**Kick-off: remotely driven bomb disposal robot with an arm**

Bomb squads need a robot that drives up to a suspect package, looks at it, lifts or opens it, or shoots it with a disruptor, so that nobody has to walk there. The buyer is a national police procurement office. Each squad adds its own lamps and sensors, so leave places to fix them. We expect 40 a year. It is a premium product: reliability and weight come before cost.

**Targets**
- Passes an 800 mm doorway. With the arm folded it fits a van floor 2.5 m long under a 1.5 m door.
- At most 320 kg, for the van's ramp.
- 2.5 km/h on the level, a 25° ramp, a 100 mm kerb, and two hours of mixed work.
- Lifts 30 kg with the arm out, at least 2.0 m ahead of the vehicle's middle, and 75 kg close in, at 1.1 m. Sets 10 kg down square to either side, 0.8 m out or more.
- Grips things up to 170 mm wide with 500 N.
- Carries the squads' disruptor: 36 mm barrel with a mounting groove 32 in diameter and 20 long, 2.4 kg, recoil 25 N s, electric cartridge. No single fault or single command may fire it.
- Driven over the squads' 4 mm fibre cable, with radio in reserve. A tug on the cable must not reach its connector.
- The operator sees ahead, behind and the work. A raised camera takes a 100 N push from a branch.
- If link or power fails, it stops and holds its load. A dead robot can be towed and lifted.
- -20 to +50 °C, rain, mud, and washing down afterwards.

We have a fabrication and machine shop with an assembly and electronics bench. The usual suppliers of castings, forgings, mouldings, printed parts, gears, rubber, coatings, motors and bearings are open to us.

# The design

## The loads that size it

I plan for 275 kg and measure reach from the turret axis, at the vehicle's middle.

- **Arm out:** 30 kg at 2.3 m.
- **Close in:** 75 kg at 1.3 m, near the ground.
- **Ramp:** 275 × 9.81 × sin 25° = 1,140 N.
- **Shot:** 25 N s into about 2.85 kg of sliding mass is 25² / (2 × 2.85) = 110 J.

## Main choices

| Question | Taken | Rejected |
|---|---|---|
| Running gear | Six driven wheels, both end axles rocking ±12° | Tracks: one thrown track strands the robot beside the package. Six wheels on a rigid frame: they lift off on twisted ground, where a softly sprung rocking axle takes 2 × 275 × sin 12° = 114 mm across |
| Arm drive | Ball-screw rams | Gearmotors on the pivots: a wheel drive gives 70 N m for 6.25 kg, and the elbow needs about 910 |
| Welded structure | Titanium grade 2 | Steel: 1.7 times the mass at equal thickness. 6061-T6: loses about half its yield beside a weld |
| Forearm | Fixed length | Telescope: one more slide to keep clean, and 2.3 m is reached without it |

## Standing firm within a doorway

Tyres 172 wide on a 550 track come to under 730. Rocking both end axles has a price: the hull stands firm only on a diamond, 535 to the axle pivots and 275 to the middle tyres. With the arm out, the centre of gravity lies about 0.23 m ahead. With 30 kg it moves to (275 × 0.23 + 30 × 2.3) / 305 = 0.43 m. The controller finds this point from the joint angles, ram currents and tilt sensor, and stops the arm at 0.44 m ahead or 0.18 m abeam. Between the two it also stops where ahead / 0.535 + abeam / 0.275 reaches 0.82, the margin kept straight ahead.

Two rubber springs centre each axle. At full rock one is squeezed 27 mm and pushes back with 280 × 26.7 = 7.5 kN. That shifts 1.4 kN from one wheel to the other, but unladen each carries only 0.45, so one lifts long before full rock. The springs must be softer, at a rate worked out against heel under load.

## Wheel drives

The ramp asks 1,140 × 0.21 / 6 = 40 N m of each wheel, and the gearmotor gives 70. Turning on the spot on dry tarmac asks up to the tyre's grip, 0.9 × 450 × 0.21 = 85, which is within the 140 N m peak, so such turns have to be short. With 350 kg on one axle, a wheel carries 1.7 kN level and, on the springs as drawn, 3.1 at full rock. Its outer 6206 bearing then takes 3.1 × 67 / 30 = 6.9 kN, under two thirds of its static rating. The tyre, rated 280 kg, would carry 316 there, so the softer springs must shift no more than 1.0 kN.

## An arm that folds back over the hull

The shoulder stands 514 high, almost over the turret axis. The 652 link lies back to about 29° above horizontal, which puts the elbow behind the turret and the 1,240 forearm over the hull. From tether guide to claw tips that is 2.25 m.

Three rams share one row of foot pins. Two move the link. The middle one runs from turret to forearm, so the forearm turns only about half as far as the link swings.

- **Elbow, arm out:** 294 N × 1.84 m = 540 N m, plus about 370 for the arm itself. At a lever of 178 mm that is 5.1 kN of the ram's 8.
- **Link rams:** their lever runs from 87 mm laid back to 163 upright. The pair gives 1.39 kN m at worst, and 1.8 fully forward, where the load asks about 0.8.
- **Wrist:** 8 kN on an 80 mm crank gives 640 N m in the middle and about 300 at the ends.

The forearm is a wishbone of folded 3 mm sheet, wide at the elbow for the electronics box and 156 wide at the wrist. Its open lower edges are in compression and would fold at the bends. Horns on the yoke floor, a diaphragm, a stay and two bulkheads hold them.

## Turret

A crossed roller ring carries the arm. The arm-out load tips it with about 1.3 kN m, or 4 × 1.3 / 0.2275 = 23 kN of equivalent load against 173 static. The worm gearmotor's 55 N m through 18:90 teeth gives about 250 N m. A 10° side slope asks 1,300 × sin 10° = 226. Two pegs stop the turret at ±110°, so the cables pass through its bore without a slip ring.

## Claw and disruptor

At 600 N a jaw, the 110 mm links and 25 mm gear radius ask 2.64 kN of each rack, 5.3 kN of the screw. The motor's 12 N m on a 4 mm lead would give 18.8 kN without friction, so 28 % efficiency is enough, and 23 % for the 500 N asked; at a friction of 0.15 the screw gives tan 4.5° / tan 13.3° = 33 %. The screw locks itself.

The barrel slides in two clamps, and a 200 J damper takes the shot over 55 of its 60 mm. A fixed barrel would pass the blow straight into the wrist.

## Materials and processes at 40 a year

Nothing here repays a die or a mould.

| Pieces | Material | Process, and what it asks |
|---|---|---|
| Hull, axles, forearm, wrist plates | Titanium grade 2 | Laser, fold, saw, turn, TIG weld; bearing seats and pivot bores finished after welding |
| Deck, wrist walls, bulkheads | 6061-T6 | Laser or milling; threads in the edges |
| Turret table and cheeks, link cores | 7075-T6 | Laser or milling; dowel holes reamed together with their mates |
| Rims, turret skirt | 5052-H32 | Spinning; round, open shapes |
| Gears, jaws, claw links | 42CrMo4 | Turning and hobbing, milling, laser |
| Shoulder and elbow pins; ram and wrist pins | Stainless 303; 42CrMo4, zinc plated | Turning |
| Pivot bushes, lead screw | Phosphor bronze | Turning |
| Camera shells, gear guards, louvre baffles | PA12 | Powder printing |

Rams, gearmotors, servos, bearings, seals, batteries and cameras are bought.

## Stopping, firing and cables

The stop button and a link watchdog hold one line. Without it the contactor opens, the brakes fall in and the firing store empties. Firing takes that line, a key, ARM from one controller and FIRE from another. The firing line runs on the opposite side of the forearm from the motor leads. A slip ring feeds the endlessly turning claw. A stuffing box grips the fibre behind the rear axle.

## Assembly and service

The hull is welded and bored first, then come axles, wheel drives, electronics and batteries. The deck goes on with ring, gear and slew motor already built in. The slew pinion is a press fit, so its gearmotor has a through shaft: the tail stands on the anvil and the motor's bearings take none of the force. Turret, link, middle ram, forearm, outer rams, wrist and camera follow. The battery lid comes off with the arm in place, and a hatch opens over the boards.

## Check against the brief

| Target | Verdict |
|---|---|
| 800 mm door; 2.5 m floor, 1.5 m high | Met: under 730; 2.25 m; about 1.35 m to the aerial's tip |
| 320 kg | 275 kg estimated; to be weighed |
| 2.5 km/h; 25° ramp | Speed met: 2.5 km/h at full torque, 3.2 idling. Ramp needs 40 of 70 N m; grip and footing to be tested |
| 100 mm kerb; two hours | To be tested: the hull's floor is itself only 100 up; the battery holds 24 × 55 = 1.3 kWh, about half of it at -20 °C, and the mean draw has to be worked out |
| 30 kg at 2.0 m; 75 kg at 1.1 m | Open: on paper 2.3 m, and 1.1 m with (63 + 75 × 1.1) / 350 = 0.42 m; 1.3 m only if the arm's own moment, drawn in, is under 56 kg m. But the main rams must be found and fit, and the arm must be weighed, as 30 kg at 2.3 m takes 0.43 of the 0.44 m allowed; load test to confirm |
| 10 kg to either side | Open: at 0.9 m the load chart leaves the arm itself 0.18 × 285 - 10 × 0.9 = 42 kg m; its moment in that pose has to be worked out |
| 170 mm, 500 N grip | Met: 199 mm, 600 N |
| Disruptor | Damper has 200 J for 110. Safety against a single fault or command isn't shown: firing chain to be analysed, then tested |
| Fibre, radio, tug | Both links fitted; grip of about 500 N to be tested |
| Views; 100 N push | Four cameras. Push missed: on the lens, 0.18 m off the pan axis, it asks 18 N m of a servo that peaks at 4; pan and tilt need slipping couplings |
| Hold on failure; recovery | Holding open: brakes, or a self-locking worm or screw, on every loaded joint, but suppliers must confirm that the brakes hold 8 kN at each ram and 40 N m at each wheel. Recovery met on paper: tow eyes, sling holes and an outside brake-release socket |
| Places for lamps and sensors | Met: two tapped pads on the forearm, four spare screws in each side, a block on the mast |
| Weather | To be tested, washing down first, on a trial louvre; the boards' heat at +50 °C has to be worked out |

Weak spots I accept or leave open:
- **Main rams:** the slim barrel leaves π/4 × 60² × 65 = 0.18 litre for motor, gear and brake. I know of no catalogue unit that gives 8 kN at 12 mm/s in that space. This must be settled with the supplier. The motor must go beside the barrel, as on the wrist ram; room for it has to be worked out.
- **Slewing with a load:** 30 kg may swing less than 1° at 2.3 m, where the diamond's sum is 0.43 / 0.535 = 0.80 straight ahead and 0.96 at 6°. With the arm's own moment taken as at full reach, 275 × 0.23 = 63 kg m, the load chart gives it 7° at 1.5 m and 13° at 1 m. Beyond that the robot itself has to turn.
- **Wrist:** 75 kg on a level claw asks about 520 N m, more than the wrist gives at its ends of travel. Heavy loads hang below it, and the controller bars angles at which the wrist can't hold them.
- **Holding 75 kg:** friction alone would have to reach 736 / (2 × 600) = 0.61, so such a load needs a handle or sling in the jaws' cross vee.
- **Washing:** the lead batteries need air, so the hull has hooded louvres and a drain, and is not tight against a jet. Behind a bare louvre the spray would fly on to batteries and boards, so a printed baffle is bonded over each one's nut, inside, with one side open. A straight jet gets past its edge only at atan(48 / 43) = 48° or more to the louvre's axis, and lands on the axle's pivot sleeve or, under the lid, on the rear wall. The air has 56 × 15 = 840 mm² there, and the louvre itself 800. How much water still comes in must be tried with a hose.

The model that follows still has the slim main rams, the stiff axle springs and a camera without slipping couplings. Next:

1. Agree the main rams with their supplier: holds up release.
2. Choose the axle springs: holds up release, because the arm limits must be tried on them.
3. Program both arm limits and try them with loads: holds up release.
4. Hose down a trial louvre with its baffle: holds up release.
5. Draw the camera's slipping couplings: holds up release.
6. Go through the firing board fault by fault: holds up release.

design.py (build123d, millimetres) builds the pieces and their assembly, and ends with product, the parts list, where each made piece names the folder of its shop programs. Its other words: bodies: what moves as one, the first standing still; joins: how the copies of a body hold; joints: a tree, each at 0 in the pose drawn; stops: copies that meet at the end of a range; loops: pins that close a linkage; couples: gears, screws, belts and cables; rolls: how it runs on the floor; order: each copy with the way it comes from, and how far; show: about six seconds of the product at work; along: threaded on before the wire is fixed; bends: pressed aside as the other moves; carries: the load of its use; yearly: how many are made in a year; spec: the ratings, loads, sizes and flows of such a product; drives: what moves each axis; tools: tool points with their payload; harnesses: wires and cables with their ends, holds and runs, cut to length; tolerances: datums, sizes and fits that matter, by piece. Part 1 of 6:

FILE: design.py
"""Six-wheel bomb disposal robot: titanium hull, rocking end axles, turret, ram-driven arm, claw and disruptor mount."""
import math
from contextlib import contextmanager
from functools import cache

from build123d import *


X, Y, Z = Vector(1, 0, 0), Vector(0, 1, 0), Vector(0, 0, 1)
SIDES = (-1, 1)  # right, left; rear, front
EDGE, LEAD = -0.5, -1  # third number of a corner: a radius, or a chamfer if negative
PITCH = {3: 0.5, 4: 0.7, 5: 0.8, 6: 1, 8: 1.25, 10: 1.5}  # ISO 261 coarse
CLEAR = {3: 3.4, 4: 4.5, 5: 5.5, 6: 6.6, 8: 9, 10: 11}  # ISO 273 medium
FINE = 1.5  # pitch of glands, panel threads and the trunnion nut
RUN, SLIP, TIGHT, K6 = 0.06, 0.03, 0.05, 0.012  # fits on the diameter: the first two come off the shaft, the others are added to it
N7 = 0.02  # a bearing's seat in aluminium is bored this much under its ring
PRESSED_RUN = 0.1  # a journal in a pressed bush, whose bore closes by 0.03
LOCATOR = 6, 20  # dowels that set the slewing ring, the forks and the link's skins
SHEAR_DOWEL = 8, 24  # dowels that carry the wrist ram's force and the recoil
FOAM_T, FOAM_GAP = 1.5, 1  # gaskets of wrist and cameras, closed-cell EPDM; stops hold them at a third's squeeze

TI_BEND = 2.5  # inner radius of a bend in titanium, in thicknesses

SLEW, LINK_RISE, FORE_RISE, WRIST_RISE, PAN, TILT = 3, 109, -13.5, -14, 15, -5

# Wheels and their drives; z runs outward from the drive seat
AXLE_PITCH, TYRE_R, TYRE_W, KNOBS, KNOB_H = 535, 210, 172, 26, 9
SEAT_Y, SEAT_D, SEAT_BORE, SEAT_T, SEAT_PCD = 177, 150, 106, 12, 134
DRIVE_D, DRIVE_FACE, DRIVE_END, DRIVE_PCD, DRIVE_LEAD = 98, 14, -150, 87, (5, 0, -160)
HUB_BEARING, HUB_BEARING_Z, HUB_SEAL, HUB_NOSE = (30, 62, 16), (23, 53), (40, 62, 7), 78  # 6206, DIN 3760
HOUSING_FLANGE, HOUSING_WALL = 10, 23
STUB_D, WHEEL_KEY, WHEEL_KEY_Z = 25, (8, 7, 25), (2, 85)  # DIN 6885
HUB_FACE, HUB_END, HUB_PILOT, RIM_PCD, CAP_T = 94, 102, 72, 100, 16
RIM_T, RIM_BEAD_R, VALVE_AT, VALVE_D, VALVE_BASE = 4, 101.5, (70.5, 0, 12.5), 8.8, 15  # ETRTO snap-in valve for an 8.8 hole, in the rim's cone
RIM_LINE = [(HUB_PILOT / 2, RIM_T), (62, RIM_T), (79, 21), (80, 33), (87, 40), (88, 51), (RIM_BEAD_R - RIM_T, 59), (RIM_BEAD_R - RIM_T, 77),
            (110.5, 78), (113, 84)]  # a cone and two sloping steps carry the 12 kN of the tyre's air with 40 MPa

# Hull and deck
HULL_X, HULL_Y, HULL_KNEE, HULL_TAPER, HULL_T, END_T = 455, 165, 350, 22, 4, 8  # a rocked tyre passes the taper by 13
FLOOR_Z, FRAME_Z, FRAME_T, FRAME_W, DECK_T = 100, 357, 6, 22, 12
GASKET_T, GASKET_GAP, GASKET_STOP, GASKET_HOLE = 3, 2, 12, 11.6  # closed-cell EPDM foam; rings that it holds stop the covers at a third's squeeze
BILGE, DECK_Z = FLOOR_Z + HULL_T, FRAME_Z + FRAME_T + GASKET_GAP
DECK_TOP = DECK_Z + DECK_T
END_Y = HULL_Y - (HULL_X - END_T - HULL_KNEE) * math.tan(math.radians(HULL_TAPER))
SEAM_X, BAY_LID_T = -170, 6  # behind this seam the battery lid comes off with the arm in place
BAY_TOP = DECK_Z + BAY_LID_T
RIM_Y, RIM_END = 153, (443, 100)
DECK_SCREWS = [(x, s * y) for x, y in [(x, RIM_Y) for x in (SEAM_X + 12, -75, 75, 195, 270, 345)] + [RIM_END] for s in SIDES]
BAY_SCREWS = [(-x, s * y) for x, y in [(x, RIM_Y) for x in (12 - SEAM_X, 270, 345)] + [RIM_END] for s in SIDES] + [(SEAM_X - 12, 0), (-RIM_END[0], 0)]
JACK_SCREWS = [(SEAM_X - 12, s * 55) for s in SIDES]  # they press the batteries down
RIB, RIB_X, TRAY_Y, KERB = (40, 280, 10), (85, 365), 115, (10, 282, 20)
HATCH_X, HATCH, HATCH_LAP, HATCH_T = 270, (124, 240), 20, 4  # over the boards and fuses
HATCH_SCREWS = [(e * (HATCH[0] + HATCH_LAP) / 2, k * HATCH[1] / 2) for e in SIDES for k in (-1, 0, 1)]
GUARD_TOP, GUARD_X, GUARD_Y, GUARD_FLAP_Y, GUARD_FLAP, GUARD_DROP, GUARD_T = 445, 158, 340, 205, 165, 48, 4
GUARD_SCREWS = (-120, 0, 120)
HANDLE_X, HANDLE_Y, STOP_AT, MODEM_AT, MODEM_EAR = -422, 75, (-350, -112), (-218, -121), 36
VENT_AT, INLET_Z, LOUVRE_D, DRAIN_AT = (-365, 35), 287, 40, (415, 0)  # air in at the hull's ends, charging gas out at the lid
BAFFLE_R, BAFFLE_H, BAFFLE_T = 31, 26, 3  # over each louvre's nut, inside the hull

# Rocking axles; z of the pivot's pieces runs from the axle into the hull
AXLE_D, AXLE_WALL, AXLE_ROCK = 114.3, 6, 12  # 4 inch pipe
TRUNNION_D, TRUNNION_BOSS, TRUNNION_CORE, TRUNNION_BORE, TRUNNION_THREAD, JOURNAL_Z = 50, 60, 46, 30, 45, 61
SLEEVE_D, SLEEVE_BORE, SLEEVE_MOUTH, SLEEVE_Z, BUSH_FLANGE, PIVOT_SEAL = 80, 55, 62, (72, 134), 2.5, (60, 72, 7)  # DIN 3760 seal
WASHER_Z, WASHER_T = SLEEVE_Z[1] + BUSH_FLANGE + 0.2, 5
SPRING, SPRING_Y, BRACKET_Z, BRACKET_T, GUSSET_Y = (60, 62, 28), 100, 325, 12, 54  # rubber springs, squeezed 4 on a level axle
LUG_X, BOOM_Z, BOOM_L, POST_T, GUIDE_Z, GUIDE_D, GUIDE_L = 62, 55, 105, 30, 115, 24, 230
GUIDE_BORE, GUIDE_LAP, GUIDE_THREAD, GUIDE_NUT_L, TETHER_BUSH, TETHER_SQUEEZE = 12, 3, 20, 12, (4, 18, 40), 4  # the guide's head is a stuffing box
TOW_EYE_X, TOW_EYE_R, SHACKLE_HOLE, LIFT_EYE = 82, 24, 20, (-50, 95)  # the tow eyes lie on the rocking axis; four slings or lashings go on the spring brackets

# Supply and boards
BATTERY, BATTERY_X, BATTERY_POST, LUG_T = (229, 138, 211), -194, (90, 35, 217), 1.5  # BCI group 22NF
HOLD_DOWN, JACK_SOCKET, PAD_SQUEEZE = (160, 140, 10), (6.5, 4), 1
TRAY_X, TRAY_W, TRAY_T = (68, 378), 280, 4
TRAY_Z = BILGE + RIB[2]
DRIVE_BOARD, CONTROL_BOARD, FIRING_BOARD, BOARD_T, BOARD_INSET, STANDOFF = (160, 110), (130, 76), (130, 34), 1.6, 5, (4.2, 10)
CHANNEL_X, CHANNEL_Y, CHIP_Y, HEAT_PAD = (-54, -18, 18, 54), 45, 29, (140, 20, 6.5)  # a drive board's motor sockets J1 to J4 and their bridges
DRIVE_PORTS = {"power in": (-72, -12), "power in 2": (-72, -32), "power out": (70, -37), "bus 1": (-52, -46), "bus 2": (55, -46), "aux": (72, -7),
               "release": (-4, -9)}  # J5 to J11
CONTROL_PORTS = {"supply": (-46, 30), "bus 1": (-29, 30), "bus 2": (-9, 30), "camera 1": (-42, -31), "camera 2": (-14, -31), "switch": (26, 30),
                 "output": (43, 30), "link": (30, -31), "fire": (10, 30)}  # J1 to J9
FIRING_PORTS = {"arm": (-50, 7), "key": (-50, -9), "fire": (36, 11), "breech": (58, 0), "earth": (48.5, 11)}  # J1 to J5
MOTOR_PINS = ("MA{}", "MA{}", "BRAKE{}", "+5V", "MB{}", "MB{}", "MA{}", "MA{}", "POS{}", "GND", "MB{}", "MB{}")  # four 9 A contacts for each motor lead
BUS_PINS = ("+24L", "CAN_H", "VIDEO_P", "RUN", "GND", "CAN_L", "VIDEO_N", "GND")
CAMERA_PINS, LINK_PINS, FIRE_PINS = ("+12V", "GND", "CAMERA{}", "SERVO{}"), ("+12V", "GND", "VIDEO", "TX", "RX"), ("FIRE", "GND", "READY")
HULL_DRIVE_AT, HULL_CONTROL_AT = [(178, -62, 0), (178, 62, 180)], (310, -70, 90)  # x, y, turn
FUSE_AT, CONTACTOR_AT, BLOCK_AT = (342, 76), (325, 16), (294, 88)
FUSE, CONTACTOR, BLOCK = (28, 60, 40), (62, 34, 55), (56, 72, 35)
ISOLATOR_AT, CHARGE_AT = (290, 290), (290, 280)  # x, z on the hull's walls
RELEASE_AT, HULL_EARTH_AT = (240, 335), (240, 180)  # on the left wall

# Turret
RING, RING_TRACK, RING_PCD, RING_BOLTS, RING_SINK = (160, 295, 35), 227.5, (184, 270), 12, 11
SLEW_MODULE, SLEW_TEETH, GEAR_Z, PINION_Z, SLEW_SHAFT, SLEW_KEY = 2.5, (90, 18), (342, 362), (340, 363), 18, (6, 6, 18)
PINION_X = SLEW_MODULE * sum(SLEW_TEETH) / 2
SLEW_PLATE_Z, SLEW_PLATE_T, SLEW_FACE = 326, 10, 60
SLEW_CASE_H, SLEW_PILOT_H, SLEW_TAIL = 68, 4, 3  # the gearmotor's output shaft runs through its case, and its tail stands proud of the back
SLEW_POSTS = [(x, s * y) for x, y in ((143, 88), (180, 52)) for s in SIDES]
SLEW_PILOT, SLEW_DOWEL, SLEW_DOWELS = 50, (12, 50), [(160, s * 71) for s in SIDES]
SLEW_RANGE, SLEW_PEG, PEG_ANGLE = 110, (12, 32), 165  # two pegs under the gear meet the motor plate's ears
NECK_D, NECK_BORE, NECK_PILOT, SKIRT_R, SKIRT_T, TABLE_Z, TABLE_T = 210, 140, 150, 158, 2, 449, 15
TABLE_TOP = TABLE_Z + TABLE_T
SHOULDER, RAM_FOOT, CHEEK_T, FORK = (-8, 514), (155, 520), 12, 30
CHEEK_SCREWS, CHEEK_DOWELS, LUG_SCREWS, LUG_DOWELS = (-48, 0, 48, 96), (-24, 72), (30, 52, 74, 96), (41, 85)
BOX_T, LID_T, MOUNT_H, PILLAR_INSET = 2, 4, 15, 11
LID_GASKET_T, LID_GAP = 4, 2.5  # thicker foam for the folded walls
TURRET_BOX, TURRET_BOX_X, TURRET_BOARD_AT = (124, 230, 106), -100, (0, 0, 90)
TURRET_GLANDS = {"right ram": (-82, 80), "elbow ram": (-45, 80), "left ram": (45, 80), "upper trunk": (82, 80)}  # y, z
TURRET_EARTH_AT, TABLE_EARTH_AT, YOKE_EARTH_AT, TAG_T = (22, 48), (-15, 40), (-74, 137), 1  # the turret box's earth stud, and the screws of the two earth straps
TRUNK_PORT, BEACON_AT, HOOD_AT, HOOD = (0, 80), (-30, 72), (78, 58), (32, 60, 90)

# Lower link; x runs from shoulder to elbow
LINK_L, LINK_Y, CORE_T, SKIN_T, PIVOT_D, PIVOT_BUSH = 652, 186, 20, 4, 30, 36
LINK_T, PIVOT_GRIP, PIVOT_BUSH_L = CORE_T + 2 * SKIN_T, FORK + 2 * CHEEK_T, FORK - 1
PIVOT_CAP, PIVOT_RING, PIVOT_RING_SEAT, GREASE_HOLE = (60, 8, 4), 6, 50, 3  # cap: diameter, height, dome; an O-ring seals each end of a bush
LINK_NIPPLES = [(0, 34), (LINK_L - 5, 36)]  # in the cores' rear edges
KEEPER, KEEPER_EDGE, KEEPER_PITCH = (60, 20, 5), 11, 36  # DIN 15058 axle holder under each shoulder pin
SPIGOT_D, SPIGOT_L, SPIGOT_NUT, SPIGOT_KEY = 22, 30, (20, 30, 10), (6, 6, 20)  # of the elbow pins; nut: thread, flats, height
PIN_HEAD, PIN_HEAD_T, LOCK_NOTCH = {"Ram foot pin": 24, "Link eye pin": 34, "Forearm eye pin": 24, "Wrist ram pin": 28, "Wrist pin": 28, "Crank pin": 18}, 3, 7.2
LOCK_R = {name: d / 2 + 1.5 for name, d in PIN_HEAD.items()}  # here the head of an M4 screw stands in a notch of the pin's head
LINK_EYE, LINK_HOLE, SKIN_PITCH = (608, -101), (450, 32), 41
SKIN_SCREWS = ([(76 + SKIN_PITCH * k, 18 + min(k, 6)) for k in range(11) if k != 9] + [(530, 18), (570, 4)]
               + [(76 + SKIN_PITCH * k, -39) for k in range(11)] + [(532, -46), (572, -52), (608, -57), (640, -60)])
BRACE_W, BRACE_T, BRACE_SCREWS = -10, 20, (235, 290, 345)
LINK_CLIPS, LINK_DOWELS = (175, 400), ((44, -10), (590, -28))
RAM_STROKE, ELBOW_STROKE, RAM_DEAD, RAM_PIN, RAM_ROD, RAM_LEAD = 260, 310, 228, 16, 18, 72  # shut, a ram measures its stroke and its dead length

# Forearm; x runs from elbow to wrist
WRIST_PIVOT, FORE_T, YOKE_Y, BEAM_Y, YOKE_X, YOKE_TAPER = (1240, 30), 3, 165, 78, 150, 15
BEAM_X = YOKE_X + (YOKE_Y - BEAM_Y) / math.tan(math.radians(YOKE_TAPER))
YOKE_TOP, BEAM_TOP, FORE_BOTTOM, FORE_STEP = 115, 75, -48, (405, 520)
YOKE_SLOPE, YOKE_RIB = ((-84, 20), (45, YOKE_TOP)), (144, 16, 3)
TOP_PAD, TOP_PADS, STAY_AT, STAY_FLATS = (90, 60, 10), ((340, YOKE_TOP), (645, BEAM_TOP)), (670, -25), 13
DIAPHRAGM_X, DIAPHRAGM_T, CABLE_Y, CABLE_HOLE = 478, 6, 36, (24, 58)  # where sides and top kink; diameter and height of its cable holes
FORE_EYES, REAR_RAILS, RAIL_D = ((738, -66), (997, -68)), ((-68, -28), (-68, 2)), 25
CROSS_TUBE, CROSS_D, FORE_EYE, FORE_LUG_T, FORE_LUG_GAP = (215, 55), 60, (280, 55), 6, 20  # the ram's lever is never under 175
BOSS_D, YOKE_FLOOR_T, NOSE_TUBE, WRIST_PIN = 56, 4, (32, 24), 20
HORN_PAST, HORN_ROOT_Y, HORN_TIP_Y = 30, 105, 140  # the yoke floor's horns: their reach past the sides' bend, and their inner edge
BULKHEAD_X, BULKHEAD_T, BULKHEAD_SCREWS, BELLY_Z, BELLY_T, BELLY_Y = (750, 1122), 12, (10, 48), -40, 2, 55
WRIST_RAM_FOOT, WRIST_CRANK, WRIST_SWING, CRANK_PIN = (818, 5), 80, 60, 12
WRIST_RAM_SHUT, WRIST_RAM_STROKE, WRIST_RAM_ROD, WRIST_RAM_NOSE, WRIST_RAM_EYE = 350, 145, 25, 305, 24
ELBOW_BOX, ELBOW_BOX_X, ELBOW_DRIVE_AT, ELBOW_CONTROL_AT, FIRING_AT = (172, 250, 146), 34, (0, 52, 0), (0, -44, 0), (0, -102, 0)
ELBOW_GLANDS = {"mast": (-80, 128), "firing": (-CABLE_Y, 128), "forearm": (CABLE_Y, 128), "link": (85, 60)}  # y, z
KEY_AT, SERVICE_AT, BREATHER_AT, EARTH_AT, AERIAL_AT, RADIO_AT, RADIO_EAR = (-50, 115), (-45, 78), (25, 76), (95, 78), (-62, 10), (15, -55), 44
SPARE_SCREWS = [(260, 66), (282, 35), (362, -24), (560, -20)]  # fixings for accessories in each side
MAST_PORT, LOOP_PORT, BULKHEAD_BAR, GRIP_HOLE = (380, -75), (1205, 0), 59, 9
MAST_AT, MAST_D, MAST_TOP, SOCKET_D, SOCKET_Z, MAST_BRACKET_Z, MAST_SCREWS = (440, -122), 38, 268, 50, (-55, 112), (-40, 78), (0, 100)  # inside the right ram's path
COLLAR_D, MAST_FOOT, MAST_FOOT_SCREWS = 58, (84, -44, 84), [(s * 33, z) for s in SIDES for z in (-20, 62)]  # the foot's width, bottom and top
MAST_SLOT, MAST_SLOTS, MAST_BLOCK, MAST_BLOCK_Z = (46, 12), (-52, -118), (36, 26, 60), -68

# Wrist; x runs from the pitch axis to the claw
WRIST_Y, WRIST_T, WRIST_Z, CLAW_AT, COVER_T = 80, 5, (-90, 29), (385, -30), 2
WALLS = {"rear": (64, 20, 8), "motor": (216, 10, 5), "front": (306, 12, 6)}  # x, thickness, screw
WALL_SCREWS, COVER_Y = (-70, 8), 40
WALL_DOWELS, CRANK_DOWEL = (-82, 20), (0, -56)
SILL_X, SILL_W, SILL_T, SILL_SCREWS, COVER_STOP = (sum(WALLS["rear"][:2]), WALLS["front"][0]), 12, 6, (115, 195, 275), 8  # ledges for the covers' gaskets
CRANK_SCREWS = [(s * 11, z) for s in SIDES for z in (-78, -34)]
BRIDGE_X, BRIDGE_T, BRIDGE_Z, BRIDGE_SCREWS, CLAW_CAMERA_Y = 120, 15, 108, (94, 122), 16
WRIST_PORT, FIRING_INLET, FIRING_PORT = (45, 0), (-22, 10), (120, 45)
ROLL_BEARING, ROLL_BEARING_X, ROLL_SPIGOT, ROLL_PCD = (50, 80, 16), (258, 300), 90, 105  # 6010
ROLL_MODULE, ROLL_TEETH, ROLL_GEAR_X, ROLL_KEY = 1.5, (54, 18), (237, 252), (6, 6, 16)
ROLL_MOTOR_Y = -ROLL_MODULE * sum(ROLL_TEETH) / 2
MOTOR_D, MOTOR_L, MOTOR_PILOT, MOTOR_PCD, MOTOR_SHAFT = 42, 120, 25, 35, (10, 36)
ROLL_MOTOR_L, GRIP_SHAFT_L = 142, 23  # the roll motor is longer by its brake
CROSS_PIN, CROSS_PIN_AT = (4, 18), 17  # through the motor's shaft
PINION_JOURNAL, PINION_JOURNAL_X = 8, (257, 267)  # the pinion's outer bearing
PINION_BRIDGE_W, PINION_BRIDGE_LEG, PINION_BRIDGE_SPAN = 14, 12, 46
SLIP_RING_D, SLIP_ROTOR_D, SLIP_SLEEVE_D, SLIP_RING_PCD = 32, 20, 24, 42
TOOL_ARM_X, TOOL_ARM_L, TOOL_ARM_T, TOOL_Z, TOOL_SCREWS, TOOL_DOWELS = (90, 302), 95, 20, -50, (122, 270), (104, 288)
TOOL_RAIL_T, RAIL_Z, CLAMP_X, CLAMP_T, CLAMP_SCREWS = 10, (-95, -32), (360, 480), 20, (-46, -72)
BARREL_Y, BARREL_Z, BARREL_D, CLAMP_REACH = 220, (-112, 70), 36, (48, 32)
RAIL_X, RECOIL_SCREWS, BREECH_X, MUZZLE_X, BARREL_BUSH, BARREL_GROOVE = 78, (14, 46), 190, 585, 40, 32  # the muzzle lies behind the open jaws' tips
RECOIL_COLLAR, RECOIL_COLLAR_SCREW = (20, 56, 21), 22  # thickness, width and the cap's height
# A shot of 25 N s gives the 2.85 kg that slide 110 J; the damper, good for 200 J, takes them in 55 of its stroke with 2.4 kN, and its spring runs the barrel out again.
DAMPER_D, DAMPER_L, DAMPER_DROP, DAMPER_ROD, DAMPER_HEAD, RECOIL_STROKE = 25, 150, 40, 8, (20, 14), 60

# Claw; x runs from the grip motor's face to the tips
PALM_D, PALM_T, PALM_GAP, PALM_PLATE_T = 80, 10, 29, 5
PALM_SCREWS = [(s * 20, e * 26) for s in SIDES for e in SIDES]
PLATE_SCREWS = [(x, s * 28) for x in (17.5, 27.5) for s in SIDES]
SCREW_D, SCREW_LEAD, SCREW_X, THREAD_GAP, THRUST = 18, 4, (12, 24, 31), 1.45, (10, 24, 5.75)  # Tr 18 x 4, ISO 2904; where hub, relief and thread begin
GRIP_MODULE, GRIP_TEETH, SECTOR_TEETH, RACK_Y, RACK_TEETH = 2, 25, 7, 14.5, 6
GRIP_R, RACK_PITCH = GRIP_MODULE * GRIP_TEETH / 2, math.pi * GRIP_MODULE
KNUCKLE, IDLER, NOSE_X, NOSE_END = (60, RACK_Y + GRIP_R), (108, 17), 101, 117
THRUST_NUT_X, SCREW_END = NOSE_END + THRUST[2], 136  # a thrust bearing on each face of the nose block: one for closing, one for opening
RACK_X = KNUCKLE[0] + (1 - RACK_TEETH) * RACK_PITCH, KNUCKLE[0] + RACK_PITCH
FINGER_L, FINGER_W, FINGER_T, FINGER_PIN, FINGER_OPEN, JAW_T, JAW_TIP, PAD_T, DOWEL, DOWEL_R = 110, 18, 5, 8, 65, 18, 272, 3, 5, 11
TIP_X, TIP_W, VEE_X, VEE_FLANK, VEE_ANGLE, PAD_L = 228, 36, 243, 16, 20, 13
SECTOR_T, SECTOR_TURN = JAW_T + 0.4, -90 - 2 * 360 / GRIP_TEETH  # with the jaws shut, its last tooth but one points at the rack

# Cameras
PAN_CASE, PAN_CASE_Y, PAN_CASE_Z, PAN_FLOOR, PAN_LID_T, PAN_BEARING = (-85, 65), 48, (1, 38), 11, 3, (25, 37, 7)
PAN_LID_SCREWS = [(x, s * 41) for x in (-77, 57) for s in SIDES]
HEAD_CHEEK_T, HEAD_CHEEK_SCREWS, TILT_AT, COWL_SCREWS = 8, ((-35, 24), (10, 24)), (78, 95), ((-28, 56), (18, 84))
SERVO_SHAFT, SERVO_SCREWS = (8, 18), ((28, -11), (28, 11))
HEAD_CAMERA, HEAD_FRONT, DRIVE_CAMERA = (122, 92, 60, 28), 100, (104, 126, 54, 40)  # length, width, height, lamp offset
SHELL_T, BEZEL_T, LENS_D, LAMP_D, MODULE_L = 4, 6, 30, 20, 32
CAMERA_EARS = [(x, s * 71) for x in (-16, -60) for s in SIDES]
CAMERA_PORT, CAMERA_X, CAMERA_POST_H, EAR_T = -68, (-402, 462), 48, 6
TILT_SEAL, BEZEL_STOP, PAN_STOP, CAMERA_GRIP_H = (8, 14, 4), 5, 6, 9
LENS_HOOD_T, LENS_HOOD_SCREWS = 12, [(0, s * 21) for s in SIDES]


# Places
def at(x=0, y=0, z=0, way=Z, toward=None):
    """A place whose z axis points along way."""
    return Plane((x, y, z), x_dir=toward or (Y if abs(way.X) > 0.9 else X), z_dir=way).location


def on_top(points, z, way=Z):
    return [at(x, y, z, way) for x, y in points]


def on_side(points, y, way=Y):
    return [at(x, y, z, way) for x, z in points]


def on_end(points, x, way=X):
    return [at(x, y, z, way) for y, z in points]


def polar(r, angle):
    return r * math.cos(math.radians(angle)), r * math.sin(math.radians(angle))


def bolt_circle(d, count, start=0, centre=(0, 0)):
    return [(centre[0] + x, centre[1] + y) for x, y in (polar(d / 2, start + 360 * k / count) for k in range(count))]


def corners_of(size, inset):
    return [(e * (size[0] / 2 - inset), s * (size[1] / 2 - inset)) for e in SIDES for s in SIDES]


def board_holes(size, place):
    return [tuple((Pos(*place[:2]) * Rot(0, 0, place[2]) * Pos(*p)).position)[:2] for p in corners_of(size, BOARD_INSET)]


def ears_of(size, centre=(0, 0)):
    """The two screws of a piece of switchgear, beyond its long ends."""
    return bolt_circle(max(size[:2]) + 10, 2, 0 if size[0] > size[1] else 90, centre)


def point(frame, *xyz):
    return (frame * Pos(*xyz)).position


def heading(frame, way):
    return point(frame, *way) - frame.position


def aimed(foot, eye):
    """A ram's frame: z from its foot to its rod's eye, y along the pins."""
    way = (eye - foot).normalized()
    return at(*foot, way, heading(TURRET, Y).cross(way))


WORLD = Location()
AXLE = {e: Pos(e * AXLE_PITCH, 0, TYRE_R) * Rot(0, 0, 90 - 90 * e) for e in SIDES}  # x away from the hull
TURRET = Rot(0, 0, SLEW)
LINK = TURRET * Pos(SHOULDER[0], 0, SHOULDER[1]) * Rot(0, -LINK_RISE, 0)
FORE = LINK * Pos(LINK_L, 0, 0) * Rot(0, LINK_RISE - FORE_RISE, 0)
WRIST = FORE * Pos(WRIST_PIVOT[0], 0, WRIST_PIVOT[1]) * Rot(0, -WRIST_RISE, 0)
CLAW = WRIST * Pos(CLAW_AT[0], 0, CLAW_AT[1])
HEAD = FORE * Pos(*MAST_AT, MAST_TOP) * Rot(0, 0, PAN)
CAMERA = HEAD * Pos(TILT_AT[0], 0, TILT_AT[1]) * Rot(0, -TILT, 0)
LOW_BOX = TURRET * Pos(TURRET_BOX_X, 0, TABLE_TOP + MOUNT_H)
HIGH_BOX = FORE * Pos(ELBOW_BOX_X, 0, FORE_BOTTOM + YOKE_FLOOR_T + MOUNT_H)


# Sketches and features that many pieces share
def outline(corners):
    """A face through corners (x, y), (x, y, radius) or (x, y, -chamfer)."""
    spots, edges, ends = [Vector(*c[:2]) for c in corners], [], []
    for k, (p, c) in enumerate(zip(spots, corners)):
        size = c[2] if len(c) > 2 else 0
        a, b = (spots[k - 1] - p).normalized(), (spots[(k + 1) % len(spots)] - p).normalized()
        half = math.radians(a.get_angle(b)) / 2
        reach = size / math.tan(half) if size > 0 else -size
        ends.append((p + a * reach, p + (a + b).normalized() * (size / math.sin(half) - size) if size > 0 else None, p + b * reach))
    for (start, crown, end), (following, _, _) in zip(ends, ends[1:] + ends[:1]):
        if (end - start).length > 1e-6:
            edges.append(Edge.make_line(start, end) if crown is None else Edge.make_three_point_arc(start, crown, end))
        if (following - end).length > 1e-6:
            edges.append(Edge.make_line(end, following))
    face = Face(Wire(edges))
    return face if face.normal_at().Z > 0 else outline(corners[::-1])


def section(corners):
    """Half the section of a turned piece, as (radius, z)."""
    return Plane.XZ * outline(corners)


def strip(line, t, r):
    """The section of a bent sheet that lies to the left of line, with inner radius r."""
    spots = [Vector(*p) for p in line]
    lefts = [Z.cross(b - a).normalized() for a, b in zip(spots, spots[1:])]
    near, far = [], []
    for p, a, b in zip(spots, lefts[:1] + lefts, lefts + lefts[-1:]):
        q, turn = p + (a + b) * (t / (1 + a.dot(b))), a.cross(b).Z
        near.append((p.X, p.Y, 0 if abs(turn) < 1e-6 else r + t * (turn > 0)))
        far.append((q.X, q.Y, 0 if abs(turn) < 1e-6 else r + t * (turn < 0)))
    return outline(near + far[::-1])


def both_sides(half):
    """An outline that is symmetric about x, from its half."""
    return [(c[0], -c[1], *c[2:]) for c in half] + half[::-1]


def gear_face(module, teeth, backlash):
    """Involute teeth, 20 degrees, the first on +x."""
    pitch_r = module * teeth / 2
    base, root, tip = pitch_r * math.cos(math.radians(20)), pitch_r - 1.25 * module, pitch_r + module

    def half_width(r):
        rolled = [math.tan(a) - a for a in (math.acos(base / pitch_r), math.acos(min(base / r, 1)))]
        return math.degrees(math.pi / 2 / teeth - backlash / 2 / pitch_r + rolled[0] - rolled[1])

    low, edges = max(base, root), []
    for k in range(teeth):
        rise, fall = ([polar(r, 360 * k / teeth + s * half_width(r)) for r in (root, low, (low + tip) / 2, tip)] for s in SIDES)
        edges += [Edge.make_line(*flank[:2]) for flank in (rise, fall) if low > root]
        edges += [Edge.make_three_point_arc(*flank[1:]) for flank in (rise, fall)]
        edges += [Edge.make_line(rise[3], fall[3]), Edge.make_line(fall[0], polar(root, 360 * (k + 1) / teeth - half_width(root)))]
    face = Face(Wire(edges))
    return face if face.normal_at().Z > 0 else -face


def rod(d, z0, z1, place=WORLD, mode=Mode.ADD):
    with Locations(place * Pos(0, 0, (z0 + z1) / 2)):
        Cylinder(d / 2, abs(z1 - z0), mode=mode)


def block(xs, ys, zs, mode=Mode.ADD):
    with Locations([(sum(xs) / 2, sum(ys) / 2, sum(zs) / 2)]):
        Box(*(abs(b - a) for a, b in (xs, ys, zs)), mode=mode)


def about(size):
    return -size / 2, size / 2


def hexagon(flats, z0, z1, mode=Mode.ADD):
    extrude(Pos(0, 0, z0) * outline(bolt_circle(flats / math.cos(math.pi / 6), 6)), z1 - z0, mode=mode)


def drill(d, depth, places):
    """Holes that go in against each place's z axis."""
    with Locations(*places):
        Cylinder(d / 2, depth, align=(Align.CENTER, Align.CENTER, Align.MAX), mode=Mode.SUBTRACT)


def tap(d, depth, places):
    """Blind threads, drilled three pitches deeper."""
    drill(d, depth, places)
    drill(round(d - PITCH[d] + 0.01, 1), depth + 3 * PITCH[d], places)


def lead_in(d, places, size=0.5):
    with Locations(*places):
        Cone(d / 2, d / 2 + size, size, align=(Align.CENTER, Align.CENTER, Align.MAX), mode=Mode.SUBTRACT)


def key_floor(shaft, key):
    return shaft / 2 - key[1] / 2 - 0.5


def keyway_top(shaft, key):
    return key_floor(shaft, key) + key[1] + 0.3


def keyseat(shaft, key, z):
    slot = outline([(x, y, key[0] / 2) for x, y in both_sides([(-key[2] / 2, key[0] / 2), (key[2] / 2, key[0] / 2)])])
    extrude(at(key_floor(shaft, key), 0, z, X, Z) * slot, key[1], mode=Mode.SUBTRACT)


def keyway(shaft, key, zs):
    block((0, keyway_top(shaft, key)), about(key[0]), zs, Mode.SUBTRACT)


def sleeve(bore, d, length, edge=EDGE):
    with BuildPart() as part:
        revolve(section([(bore / 2, 0, edge), (d / 2, 0, edge), (d / 2, length, edge), (bore / 2, length, edge)]))
    return part.part


def flanged_bush(bore, d, length, flange_d, flange_t, tight=TIGHT):
    with BuildPart() as part:
        r = (d + tight) / 2
        revolve(section([(bore / 2, -flange_t, EDGE), (flange_d / 2, -flange_t), (flange_d / 2, 0), (r, 0), (r, length, EDGE), (bore / 2, length, EDGE)]))
    return part.part


GROOVE = {8: (7.6, 0.8), 12: (11.5, 1), 16: (15.2, 1), 20: (19, 1.2), 24: (22.9, 1.2), 50: (47, 2)}  # DIN 471: groove, ring thickness
END_PLAY = {d: 0.2 if d < RAM_PIN else 0.7 for d in GROOVE}  # the large pins span welded and bolted forks


def headed_pin(d, grip, head_d, head_t, play=RUN):
    """The head stands on z = 0; a circlip's groove lies beyond the grip."""
    r, (groove, t) = (d - play) / 2, GROOVE[d]
    a, b = -grip - END_PLAY[d], -grip - END_PLAY[d] - t - 0.1
    end = math.floor(b - 1.2 - d / 16)
    with BuildPart() as part:
        revolve(section([(0, end), (r, end, EDGE), (r, b), (groove / 2, b), (groove / 2, a), (r, a), (r, 0), (head_d / 2, 0), (head_d / 2, head_t, EDGE), (0, head_t)]))
    return part.part


def locked_pin(name, d, grip, play=RUN):
    """A notch in its head keeps it from turning in its fork."""
    with BuildPart() as part:
        add(headed_pin(d, grip, PIN_HEAD[name], PIN_HEAD_T, play))
        drill(LOCK_NOTCH, PIN_HEAD_T, [at(LOCK_R[name], 0, PIN_HEAD_T)])
    return part.part


def frame_gasket(size, width, radius, t, holes=(), hole_d=0):
    with BuildPart() as part:
        with BuildSketch():
            RectangleRounded(size[0], size[1], radius)
            RectangleRounded(size[0] - 2 * width, size[1] - 2 * width, radius, mode=Mode.SUBTRACT)
        extrude(amount=t)
        if holes:
            drill(hole_d, t, on_top(holes, t))
    return part.part


# Wheel and hub
def make_drive_seat():
    with BuildPart() as part:
        revolve(section([(SEAT_BORE / 2, -SEAT_T), (SEAT_D / 2, -SEAT_T), (SEAT_D / 2, 0, EDGE), (SEAT_BORE / 2, 0, LEAD)]))
        drill(8, SEAT_T, on_top(bolt_circle(SEAT_PCD, 6), 0))
    return part.part


def make_hub_housing():
    seat, spigot, (inner, outer) = (HUB_BEARING[1] - N7) / 2, (SEAT_BORE - RUN) / 2, HUB_BEARING_Z
    with BuildPart() as part:
        revolve(section([(50, -6), (spigot, -6, EDGE), (spigot, 0), (SEAT_D / 2, 0), (SEAT_D / 2, HOUSING_FLANGE, LEAD), (58, HOUSING_FLANGE, 1),
                         (58, HOUSING_WALL, -3), (37.5, HOUSING_WALL), (37.5, HUB_NOSE, LEAD), (seat, HUB_NOSE, LEAD), (seat, outer), (seat - 3, outer),
                         (seat - 3, inner + HUB_BEARING[2]), (seat, inner + HUB_BEARING[2]), (seat, DRIVE_FACE, LEAD), (50, DRIVE_FACE)]))
        drill(CLEAR[8], HOUSING_FLANGE, on_top(bolt_circle(SEAT_PCD, 6), HOUSING_FLANGE))
        drill(CLEAR[6], HOUSING_WALL - DRIVE_FACE, on_top(bolt_circle(DRIVE_PCD, 4, 45), HOUSING_WALL))
    return part.part


def make_stub_shaft():
    stub, seat, collar, step = (STUB_D - SLIP) / 2, (HUB_BEARING[0] + K6) / 2, HUB_BEARING_Z[0], HUB_BEARING_Z[1] + HUB_BEARING[2] - 0.5
    with BuildPart() as part:
        revolve(section([(0, -14), (stub, -14, LEAD), (stub, collar - 4), (18, collar - 4), (18, collar), (seat, collar), (seat, step, LEAD),
                         (stub, step), (stub, HUB_END - 1, LEAD), (0, HUB_END - 1)]))
        for z in WHEEL_KEY_Z:
            keyseat(STUB_D, WHEEL_KEY, z)
        tap(10, 22, [at(z=HUB_END - 1)])
    return part.part


def make_bearing_spacer():
    return sleeve(HUB_BEARING[0] + 0.2, 36, HUB_BEARING_Z[1] - HUB_BEARING_Z[0] - HUB_BEARING[2])


def make_hub():
    back, land, pilot = HUB_BEARING_Z[1] + HUB_BEARING[2], (HUB_SEAL[0] - RUN) / 2, HUB_PILOT / 2 - 0.15
    with BuildPart() as part:
        revolve(section([(STUB_D / 2, back, EDGE), (land, back, LEAD), (land, HUB_FACE - 10, 3), (60, HUB_FACE - 10, LEAD), (60, HUB_FACE, LEAD),
                         (pilot, HUB_FACE), (pilot, HUB_END, EDGE), (STUB_D / 2, HUB_END, EDGE)]))
        keyway(STUB_D, WHEEL_KEY, (back, HUB_END))
        drill(10, 10, on_top(bolt_circle(RIM_PCD, 4, 45), HUB_FACE))
    return part.part


def make_hub_cap():
    r = HUB_PILOT / 2 - 1  # the wheel comes off over it
    with BuildPart() as part:
        revolve(section([(CLEAR[10] / 2, 0), (r, 0), (r, CAP_T - 4, 3), (14, CAP_T), (CLEAR[10] / 2, CAP_T)]))
    return part.part


VALVE = at(*VALVE_AT, (Z - X).normalized(), Y)


def rim_half(valve):
    with BuildPart() as part:
        revolve(Plane.XZ * strip(RIM_LINE[::-1], RIM_T, RIM_T))
        drill(CLEAR[10], RIM_T, on_top(bolt_circle(RIM_PCD, 4, 45), RIM_T))
        if valve:
            rod(VALVE_D, -RIM_T - 1, 1, VALVE, Mode.SUBTRACT)
    return part.part


def make_inner_rim():
    return rim_half(valve=False)


def make_outer_rim():
    return rim_half(valve=True)


# Hull
def hull_plan(inset=0):
    knee = HULL_KNEE - inset * math.tan(math.radians(HULL_TAPER / 2))
    x = min(HULL_X - END_T, HULL_X - inset)
    y = HULL_Y - inset - (x - knee) * math.tan(math.radians(HULL_TAPER))
    nose = [(knee, HULL_Y - inset, 9), (x, y, 9)] if inset else [(knee, HULL_Y, (TI_BEND + 1) * HULL_T), (x, y), (HULL_X, y, 2)]
    return outline(both_sides([(-c[0], *c[1:]) for c in nose[::-1]] + nose))


def make_hull_floor():
    with BuildPart() as part:
        extrude(hull_plan(), HULL_T)
        drill(16, HULL_T, on_top([DRAIN_AT], HULL_T))  # M16 x 1.5 for the drain plug
    return part.part


def make_hull_wall():
    with BuildPart() as part:
        line = [(HULL_X - END_T, END_Y), (HULL_KNEE, HULL_Y), (-HULL_KNEE, HULL_Y), (END_T - HULL_X, END_Y)]
        extrude(Pos(0, 0, BILGE) * strip(line, HULL_T, TI_BEND * HULL_T), FRAME_Z - BILGE)
        drill(SEAT_BORE, HULL_T, on_side([(0, TYRE_R)], HULL_Y))
    return part.part


def make_left_wall():
    with BuildPart() as part:
        add(make_hull_wall())
        drill(22.5, HULL_T, on_side([ISOLATOR_AT], HULL_Y))
        drill(16.5, HULL_T, on_side([RELEASE_AT, HULL_EARTH_AT], HULL_Y))
    return part.part


def make_right_wall():
    with BuildPart() as part:
        add(make_hull_wall().mirror(Plane.XZ))
        drill(22.5, HULL_T, on_side([CHARGE_AT], -HULL_Y, -Y))
    return part.part


def make_hull_end():
    with BuildPart() as part:
        block((HULL_X - END_T, HULL_X), (-END_Y, END_Y), (BILGE, FRAME_Z))
        drill(SLEEVE_D + 0.2, END_T, on_end([(0, TYRE_R)], HULL_X))
        drill(LOUVRE_D + 0.5, END_T, on_end([(0, INLET_Z)], HULL_X))
    return part.part


def hull_ring(t, screw_d, jack_d):
    with BuildPart() as part:
        extrude(hull_plan(), t)
        extrude(hull_plan(FRAME_W), t, mode=Mode.SUBTRACT)
        block((SEAM_X - FRAME_W, SEAM_X + FRAME_W), (-HULL_Y, HULL_Y), (0, t))
        drill(screw_d, t, on_top(DECK_SCREWS + BAY_SCREWS, t))
        drill(jack_d, t, on_top(JACK_SCREWS, t))
    return part.part


def make_deck_frame():
    return hull_ring(FRAME_T, 6, 6)


def make_deck_gasket():
    return hull_ring(GASKET_T, GASKET_HOLE, 8)


def make_gasket_stop():
    return sleeve(CLEAR[6], GASKET_STOP, GASKET_GAP, 0)


def make_battery_kerb():
    with BuildPart() as part:
        block(about(KERB[0]), about(KERB[1]), (0, KERB[2]))
    return part.part


def make_floor_rib():
    with BuildPart() as part:
        block(about(RIB[0]), about(RIB[1]), (0, RIB[2]))
        drill(6, RIB[2], on_top([(0, s * TRAY_Y) for s in SIDES], RIB[2]))
        tips = [(x - RIB_X[-1], y) for unit in SWITCHGEAR.values() for x, y in ears_of(*unit)]
        drill(8, RIB[2], on_top([(x, y) for x, y in tips if abs(x) < RIB[0] / 2], RIB[2]))  # room under the switchgear's screws
    return part.part


def make_pivot_sleeve():
    (seat, end), seal, bore, r = SLEEVE_Z, PIVOT_SEAL[1] / 2, SLEEVE_BORE / 2, SLEEVE_D / 2
    with BuildPart() as part:
        revolve(section([(seal, SLEEVE_MOUTH, EDGE), (r, SLEEVE_MOUTH, LEAD), (r, end, LEAD), (bore, end, LEAD), (bore, seat, LEAD), (seal, seat)]))
    return part.part


def make_thrust_washer():
    return sleeve(TRUNNION_THREAD + 0.1, 70, WASHER_T, 0)


def make_stop_bracket():
    root, r = HULL_X - AXLE_PITCH, SPRING[0] / 2 + 1
    with BuildPart() as part:
        extrude(outline(both_sides([(root, END_Y - 5), (-r, SPRING_Y + r, 20), (r, SPRING_Y + r, 25), (r, GUSSET_Y - 10, 12), (root + 35, GUSSET_Y - 22, 20)])), BRACKET_T)
        drill(CLEAR[10], BRACKET_T, on_top([(0, s * SPRING_Y) for s in SIDES], BRACKET_T))
        drill(SHACKLE_HOLE, BRACKET_T, on_top(both_sides([LIFT_EYE]), BRACKET_T))
    return part.part


def make_stop_gusset():  # it stiffens the bracket, and the axle meets its lower edge at full rock
    root, top, rock = HULL_X - AXLE_PITCH, BRACKET_Z - TYRE_R, math.radians(AXLE_ROCK)
    stop = AXLE_D / 2 / math.cos(rock) + (GUSSET_Y + BRACKET_T / 2) * math.tan(rock)
    with BuildPart() as part:
        extrude(Plane.XZ * outline([(root, top), (root, 35), (-30, stop, 20), (14, stop, 5), (14, top)]), BRACKET_T / 2, both=True)
    return part.part


def camera_spots(e, points):
    return [(CAMERA_X[e > 0] + e * x, y) for x, y in points]


def deck_plan(e):
    """The hull's plan behind the seam, or ahead of it."""
    return split(hull_plan(), Plane.YZ.offset(SEAM_X + e / 2), Keep.TOP if e > 0 else Keep.BOTTOM, mode=Mode.PRIVATE)


RING_DOWELS = bolt_circle(RING[1] + LOCATOR[0] + RUN, 3, 60)  # round the slewing ring; with the motor plate's two they set the gears' centres


def make_deck():
    plan = deck_plan(1)
    with BuildPart() as part:
        with BuildSketch():
            add(plan)
            Circle(RING_TRACK / 2 + 8, mode=Mode.SUBTRACT)
            with Locations((HATCH_X, 0)):
                RectangleRounded(*HATCH, 8, mode=Mode.SUBTRACT)
        extrude(amount=DECK_T)
        for d, points in ((CLEAR[6], DECK_SCREWS), (10, bolt_circle(RING_PCD[1], RING_BOLTS, 15)), (8, SLEW_POSTS), (LOCATOR[0], RING_DOWELS), (SLEW_DOWEL[0], SLEW_DOWELS),
                          (6, [(HATCH_X + x, y) for x, y in HATCH_SCREWS]), (5, camera_spots(1, CAMERA_EARS)), (GRIP_HOLE, camera_spots(1, [(CAMERA_PORT, 0)]))):
            drill(d, DECK_T, on_top(points, DECK_T))
        tap(6, 15, [at(x, s * HULL_Y, DECK_T / 2, Y * s) for x in GUARD_SCREWS for s in SIDES])
    return part.part


def make_battery_lid():
    plan = deck_plan(-1)
    with BuildPart() as part:
        extrude(plan, BAY_LID_T)
        for d, points in ((CLEAR[6], BAY_SCREWS), (22.5, [STOP_AT, MODEM_AT]), (LOUVRE_D + 0.5, [VENT_AT]), (5, camera_spots(-1, CAMERA_EARS)),
                          (GRIP_HOLE, camera_spots(-1, [(CAMERA_PORT, 0)])), (4, bolt_circle(2 * MODEM_EAR, 2, 0, MODEM_AT)),
                          (CLEAR[8], [(HANDLE_X, s * HANDLE_Y) for s in SIDES])):
            drill(d, BAY_LID_T, on_top(points, BAY_LID_T))
    return part.part


def make_hatch():
    with BuildPart() as part:
        with BuildSketch():
            RectangleRounded(HATCH[0] + 2 * HATCH_LAP, HATCH[1] + 2 * HATCH_LAP, 8)
        extrude(amount=HATCH_T)
        drill(CLEAR[6], HATCH_T, on_top(HATCH_SCREWS, HATCH_T))
    return part.part


def make_hatch_gasket():
    return frame_gasket([v + 2 * HATCH_LAP for v in HATCH], HATCH_LAP, 8, GASKET_T, HATCH_SCREWS, GASKET_HOLE)

def make_wheel_guard():
    run, drop = polar(GUARD_FLAP, GUARD_DROP)
    with BuildPart() as part:
        arch = [(GUARD_X + run, GUARD_TOP - drop), (GUARD_X, GUARD_TOP), (-GUARD_X, GUARD_TOP), (-GUARD_X - run, GUARD_TOP - drop)]
        extrude(Plane.XZ.offset(-GUARD_Y) * strip(arch, GUARD_T, 6), GUARD_Y - GUARD_FLAP_Y)
        extrude(Plane.YZ * strip([(GUARD_FLAP_Y, GUARD_TOP), (HULL_Y, GUARD_TOP), (HULL_Y, DECK_Z - 5)], GUARD_T, 6), 140, both=True)
        for e in SIDES:  # each flap's outer corner is cut back
            flap = Plane((e * GUARD_X, 0, GUARD_TOP), x_dir=(e * run, 0, -drop), z_dir=(drop, 0, e * run))
            corner = outline([(GUARD_FLAP, GUARD_FLAP_Y + 15), (GUARD_FLAP, GUARD_Y), (GUARD_FLAP - 28, GUARD_Y)])
            extrude(flap * corner, 2 * GUARD_T, both=True, mode=Mode.SUBTRACT)
        drill(CLEAR[6], GUARD_T, on_side([(x, DECK_Z + DECK_T / 2) for x in GUARD_SCREWS], HULL_Y + GUARD_T))
    return part.part


def hold_down_plate(t):
    with BuildPart() as part:
        with BuildSketch():
            RectangleRounded(*HOLD_DOWN[:2], 10)
        extrude(amount=t)
    return part.part


def make_battery_clamp():  # it insulates, and the jack screws stand in its sockets
    with BuildPart() as part:
        add(hold_down_plate(HOLD_DOWN[2]))
        drill(*JACK_SOCKET, on_top([(x - BATTERY_X, y) for x, y in JACK_SCREWS], HOLD_DOWN[2]))
    return part.part


def make_battery_pad():
    return hold_down_plate(PAD_T)


def make_louvre_baffle():  # it stops a washing jet; air and water pass at its open side, toward -x
    inner = BAFFLE_R - BAFFLE_T
    with BuildPart() as part:
        extrude(outline(both_sides([(-BAFFLE_R, BAFFLE_R), (BAFFLE_R, BAFFLE_R, BAFFLE_R)])), BAFFLE_H)
        extrude(outline(both_sides([(-BAFFLE_R - 1, inner), (inner, inner, inner)])), BAFFLE_H - BAFFLE_T, mode=Mode.SUBTRACT)
    return part.part


TRAY_SCREWS = [(x, s * TRAY_Y) for x in RIB_X for s in SIDES]


def make_electronics_tray():
    with BuildPart() as part:
        extrude(outline(both_sides([(TRAY_X[0], TRAY_W / 2, 6), (HULL_KNEE - 5, TRAY_W / 2, 6), (TRAY_X[1], TRAY_W / 2 - 14, 6)])), TRAY_T)
        drill(CLEAR[6], TRAY_T, on_top(TRAY_SCREWS, TRAY_T))
        drill(STANDOFF[0], TRAY_T, on_top([p for a in HULL_DRIVE_AT for p in board_holes(DRIVE_BOARD, a)] + board_holes(CONTROL_BOARD, HULL_CONTROL_AT), TRAY_T))
        drill(4, TRAY_T, on_top(ears_of(FUSE, FUSE_AT) + ears_of(CONTACTOR, CONTACTOR_AT) + ears_of(BLOCK, BLOCK_AT), TRAY_T))
    return part.part


# End axles and tether guide
def make_axle_tube():
    with BuildPart() as part:
        with BuildSketch(Plane.XZ):
            Circle(AXLE_D / 2)
            Circle(AXLE_D / 2 - AXLE_WALL, mode=Mode.SUBTRACT)
        extrude(amount=SEAT_Y - SEAT_T, both=True)
        drill(TRUNNION_BOSS + 0.2, AXLE_D / 2, [at(-AXLE_D / 2, way=-X)])
    return part.part


def make_trunnion():
    core, thread, end = (TRUNNION_CORE + TIGHT) / 2, TRUNNION_THREAD / 2, 155
    with BuildPart() as part:
        revolve(section([(TRUNNION_BORE / 2, 49.5, -2), (TRUNNION_BOSS / 2, 49.5), (TRUNNION_BOSS / 2, JOURNAL_Z), (core, JOURNAL_Z),
                         (core, WASHER_Z - 1, -0.3), (thread - 1.2, WASHER_Z - 1), (thread - 1.2, WASHER_Z + 2), (thread, WASHER_Z + 2),
                         (thread, end, LEAD), (TRUNNION_BORE / 2, end, -2)]))
    return part.part


def make_journal_sleeve():  # bushes and seal run on it, not on titanium
    bore, r, collar, shoulder = TRUNNION_CORE / 2, (TRUNNION_D - PRESSED_RUN) / 2, (PIVOT_SEAL[0] - RUN) / 2, SLEEVE_Z[0] - BUSH_FLANGE - 0.1
    with BuildPart() as part:
        revolve(section([(bore, JOURNAL_Z, EDGE), (collar, JOURNAL_Z), (collar, shoulder, EDGE), (r, shoulder), (r, WASHER_Z, EDGE), (bore, WASHER_Z)]))
    return part.part


def make_tow_lug():
    with BuildPart() as part:
        with BuildSketch(Plane.XZ):
            add(outline([(15, -TOW_EYE_R), *both_sides([(TOW_EYE_X + TOW_EYE_R, TOW_EYE_R, TOW_EYE_R)]), (LUG_X, TOW_EYE_R, 8), (LUG_X, BOOM_Z + 20, 3), (15, BOOM_Z + 20, 10)]))
            Circle(AXLE_D / 2, mode=Mode.SUBTRACT)
        extrude(amount=10, both=True)
        drill(SHACKLE_HOLE, 20, on_side([(TOW_EYE_X, 0)], 10))
        tap(10, 18, [at(LUG_X, 0, BOOM_Z, X)])
    return part.part


def make_tether_boom():
    return sleeve(CLEAR[10], 40, BOOM_L, LEAD)


def make_tether_post():
    with BuildPart() as part:
        extrude(Plane.YZ * outline([(-20, BOOM_Z - 24, 8), (20, BOOM_Z - 24, 8), (20, GUIDE_Z + 22, 8), (-20, GUIDE_Z + 22, 8)]), POST_T)
        drill(CLEAR[10], POST_T, on_end([(0, BOOM_Z)], POST_T))
        drill(GUIDE_D, POST_T, on_end([(0, GUIDE_Z)], POST_T))
        drill(6, 14, [at(POST_T / 2, 0, GUIDE_Z + 22)])
    return part.part


GUIDE_MOUTH = GUIDE_L - GUIDE_NUT_L
GUIDE_SEAT = GUIDE_MOUTH - GUIDE_NUT_L - TETHER_BUSH[2] + TETHER_SQUEEZE


def tether_guide_blank():
    r, bore, box, (groove, t) = (GUIDE_D - RUN) / 2, GUIDE_BORE / 2, (GUIDE_THREAD - FINE) / 2, GROOVE[GUIDE_D]
    with BuildPart() as part:
        revolve(section([(bore, 0, -3), (r, 0, EDGE), (r, GUIDE_LAP - t - 0.1), (groove / 2, GUIDE_LAP - t - 0.1), (groove / 2, GUIDE_LAP), (r, GUIDE_LAP),
                         (r, GUIDE_L - 62), (19, GUIDE_L - 55), (19, GUIDE_MOUTH, EDGE), (box, GUIDE_MOUTH, LEAD), (box, GUIDE_SEAT), (bore, GUIDE_SEAT)]))
    return part.part


def make_tether_guide():
    with BuildPart() as part:
        add(tether_guide_blank())
        drill(GUIDE_THREAD, GUIDE_NUT_L + 3, [at(z=GUIDE_MOUTH)])
    return part.part


def make_tether_nut():  # screwed home, it shortens the bush by a tenth, which then grips the fibre with about 500 N
    bore, r = GUIDE_BORE / 2, GUIDE_THREAD / 2
    with BuildPart() as part:
        revolve(section([(bore, -GUIDE_NUT_L, EDGE), (r, -GUIDE_NUT_L, LEAD), (r, -3), (r - 1.2, -3), (r - 1.2, 0), (19, 0, EDGE), (19, GUIDE_NUT_L, 2), (bore, GUIDE_NUT_L, 10)]))
    return part.part


# Turret
SLEW_PEGS = [polar(RING_PCD[0] / 2, s * PEG_ANGLE) for s in SIDES]
NECK_SCREWS = bolt_circle(RING_PCD[0], 2, 90)  # these two end in the neck, and hold the gear until the table goes on
TABLE_BOLTS = [p for p in bolt_circle(RING_PCD[0], RING_BOLTS) if abs(p[0]) > 1]


def make_slew_gear():
    pilot = (RING[0] - RUN) / 2
    with BuildPart() as part:
        extrude(Pos(0, 0, GEAR_Z[0]) * gear_face(SLEW_MODULE, SLEW_TEETH[0], 0.15), GEAR_Z[1] - GEAR_Z[0])
        revolve(section([(0, GEAR_Z[1]), (NECK_D / 2, GEAR_Z[1]), (NECK_D / 2, DECK_TOP, EDGE), (pilot, DECK_TOP), (pilot, DECK_TOP + 6, LEAD), (0, DECK_TOP + 6)]))
        rod(NECK_BORE, GEAR_Z[0], DECK_TOP + 6, mode=Mode.SUBTRACT)
        drill(10, DECK_TOP - GEAR_Z[0], on_top(bolt_circle(RING_PCD[0], RING_BOLTS), DECK_TOP))
        drill(SLEW_PEG[0], DECK_TOP - GEAR_Z[0], on_top(SLEW_PEGS, DECK_TOP))
    return part.part


def make_slew_pinion():
    with BuildPart() as part:
        extrude(Pos(0, 0, PINION_Z[0]) * gear_face(SLEW_MODULE, SLEW_TEETH[1], 0.15), PINION_Z[1] - PINION_Z[0])
        rod(SLEW_SHAFT, *PINION_Z, mode=Mode.SUBTRACT)
        lead_in(SLEW_SHAFT, [at(z=PINION_Z[0], way=-Z)])
        keyway(SLEW_SHAFT, SLEW_KEY, PINION_Z)
    return part.part


SLEW_SCREWS = corners_of((SLEW_FACE, SLEW_FACE), 0)


def make_slew_motor_plate():
    ear = [(*tuple(point(Rot(0, 0, PEG_ANGLE - SLEW_RANGE), RING_PCD[0] / 2 + reach, -SLEW_PEG[0] / 2))[:2], 4) for reach in (-12, 18)]
    with BuildPart() as part:
        extrude(outline(both_sides([(93, 36, 10), *ear, (131, 102, 8), (156, 102, 8), (193, 60, 8)])), SLEW_PLATE_T)
        drill(SLEW_DOWEL[0], SLEW_PLATE_T, on_top(SLEW_DOWELS, SLEW_PLATE_T))
        drill(CLEAR[8], SLEW_PLATE_T, on_top(SLEW_POSTS, SLEW_PLATE_T))
        drill(CLEAR[6], SLEW_PLATE_T, on_top([(PINION_X + x, y) for x, y in SLEW_SCREWS], SLEW_PLATE_T))
        drill(SLEW_PILOT, SLEW_PLATE_T, [at(PINION_X, 0, SLEW_PLATE_T)])
    return part.part


def make_slew_motor_post():
    return sleeve(CLEAR[8], 20, DECK_Z - SLEW_PLATE_Z - SLEW_PLATE_T)


def make_turret_neck():
    low, high, pilot = DECK_TOP + RING[2], TABLE_Z - SKIRT_T, (RING[0] - RUN) / 2
    with BuildPart() as part:
        revolve(section([(NECK_BORE / 2, low - 6, LEAD), (pilot, low - 6, LEAD), (pilot, low), (NECK_D / 2, low, EDGE), (NECK_D / 2, high, EDGE),
                         (NECK_PILOT / 2 - 0.3, high), (NECK_PILOT / 2 - 0.3, high + 1.8, EDGE), (NECK_BORE / 2, high + 1.8, LEAD)]))
        drill(CLEAR[10], high - low, on_top(bolt_circle(RING_PCD[0], RING_BOLTS), high))
        drill(17.5, RING_SINK, on_top(NECK_SCREWS, high))
    return part.part


SKIRT_LINE = [(NECK_PILOT / 2, SKIRT_T), (SKIRT_R - SKIRT_T - 1, SKIRT_T), (SKIRT_R - SKIRT_T, TABLE_Z - DECK_TOP - 3)]


def make_turret_skirt():
    with BuildPart() as part:
        revolve(Plane.XZ * strip(SKIRT_LINE[::-1], SKIRT_T, 6))
        drill(CLEAR[10], SKIRT_T, on_top(TABLE_BOLTS, SKIRT_T))
    return part.part


CHEEK_Y = [s * LINK_Y + e * (FORK + CHEEK_T) / 2 for s in SIDES for e in SIDES]
LUG_Y = [e * (FORK + CHEEK_T) / 2 for e in SIDES]
TABLE_SCREWS = [(x, y) for y in CHEEK_Y for x in CHEEK_SCREWS] + [(x, y) for y in LUG_Y for x in LUG_SCREWS]
TABLE_DOWELS = [(x, y) for y in CHEEK_Y for x in CHEEK_DOWELS] + [(x, y) for y in LUG_Y for x in LUG_DOWELS]
TABLE_SINK = 7
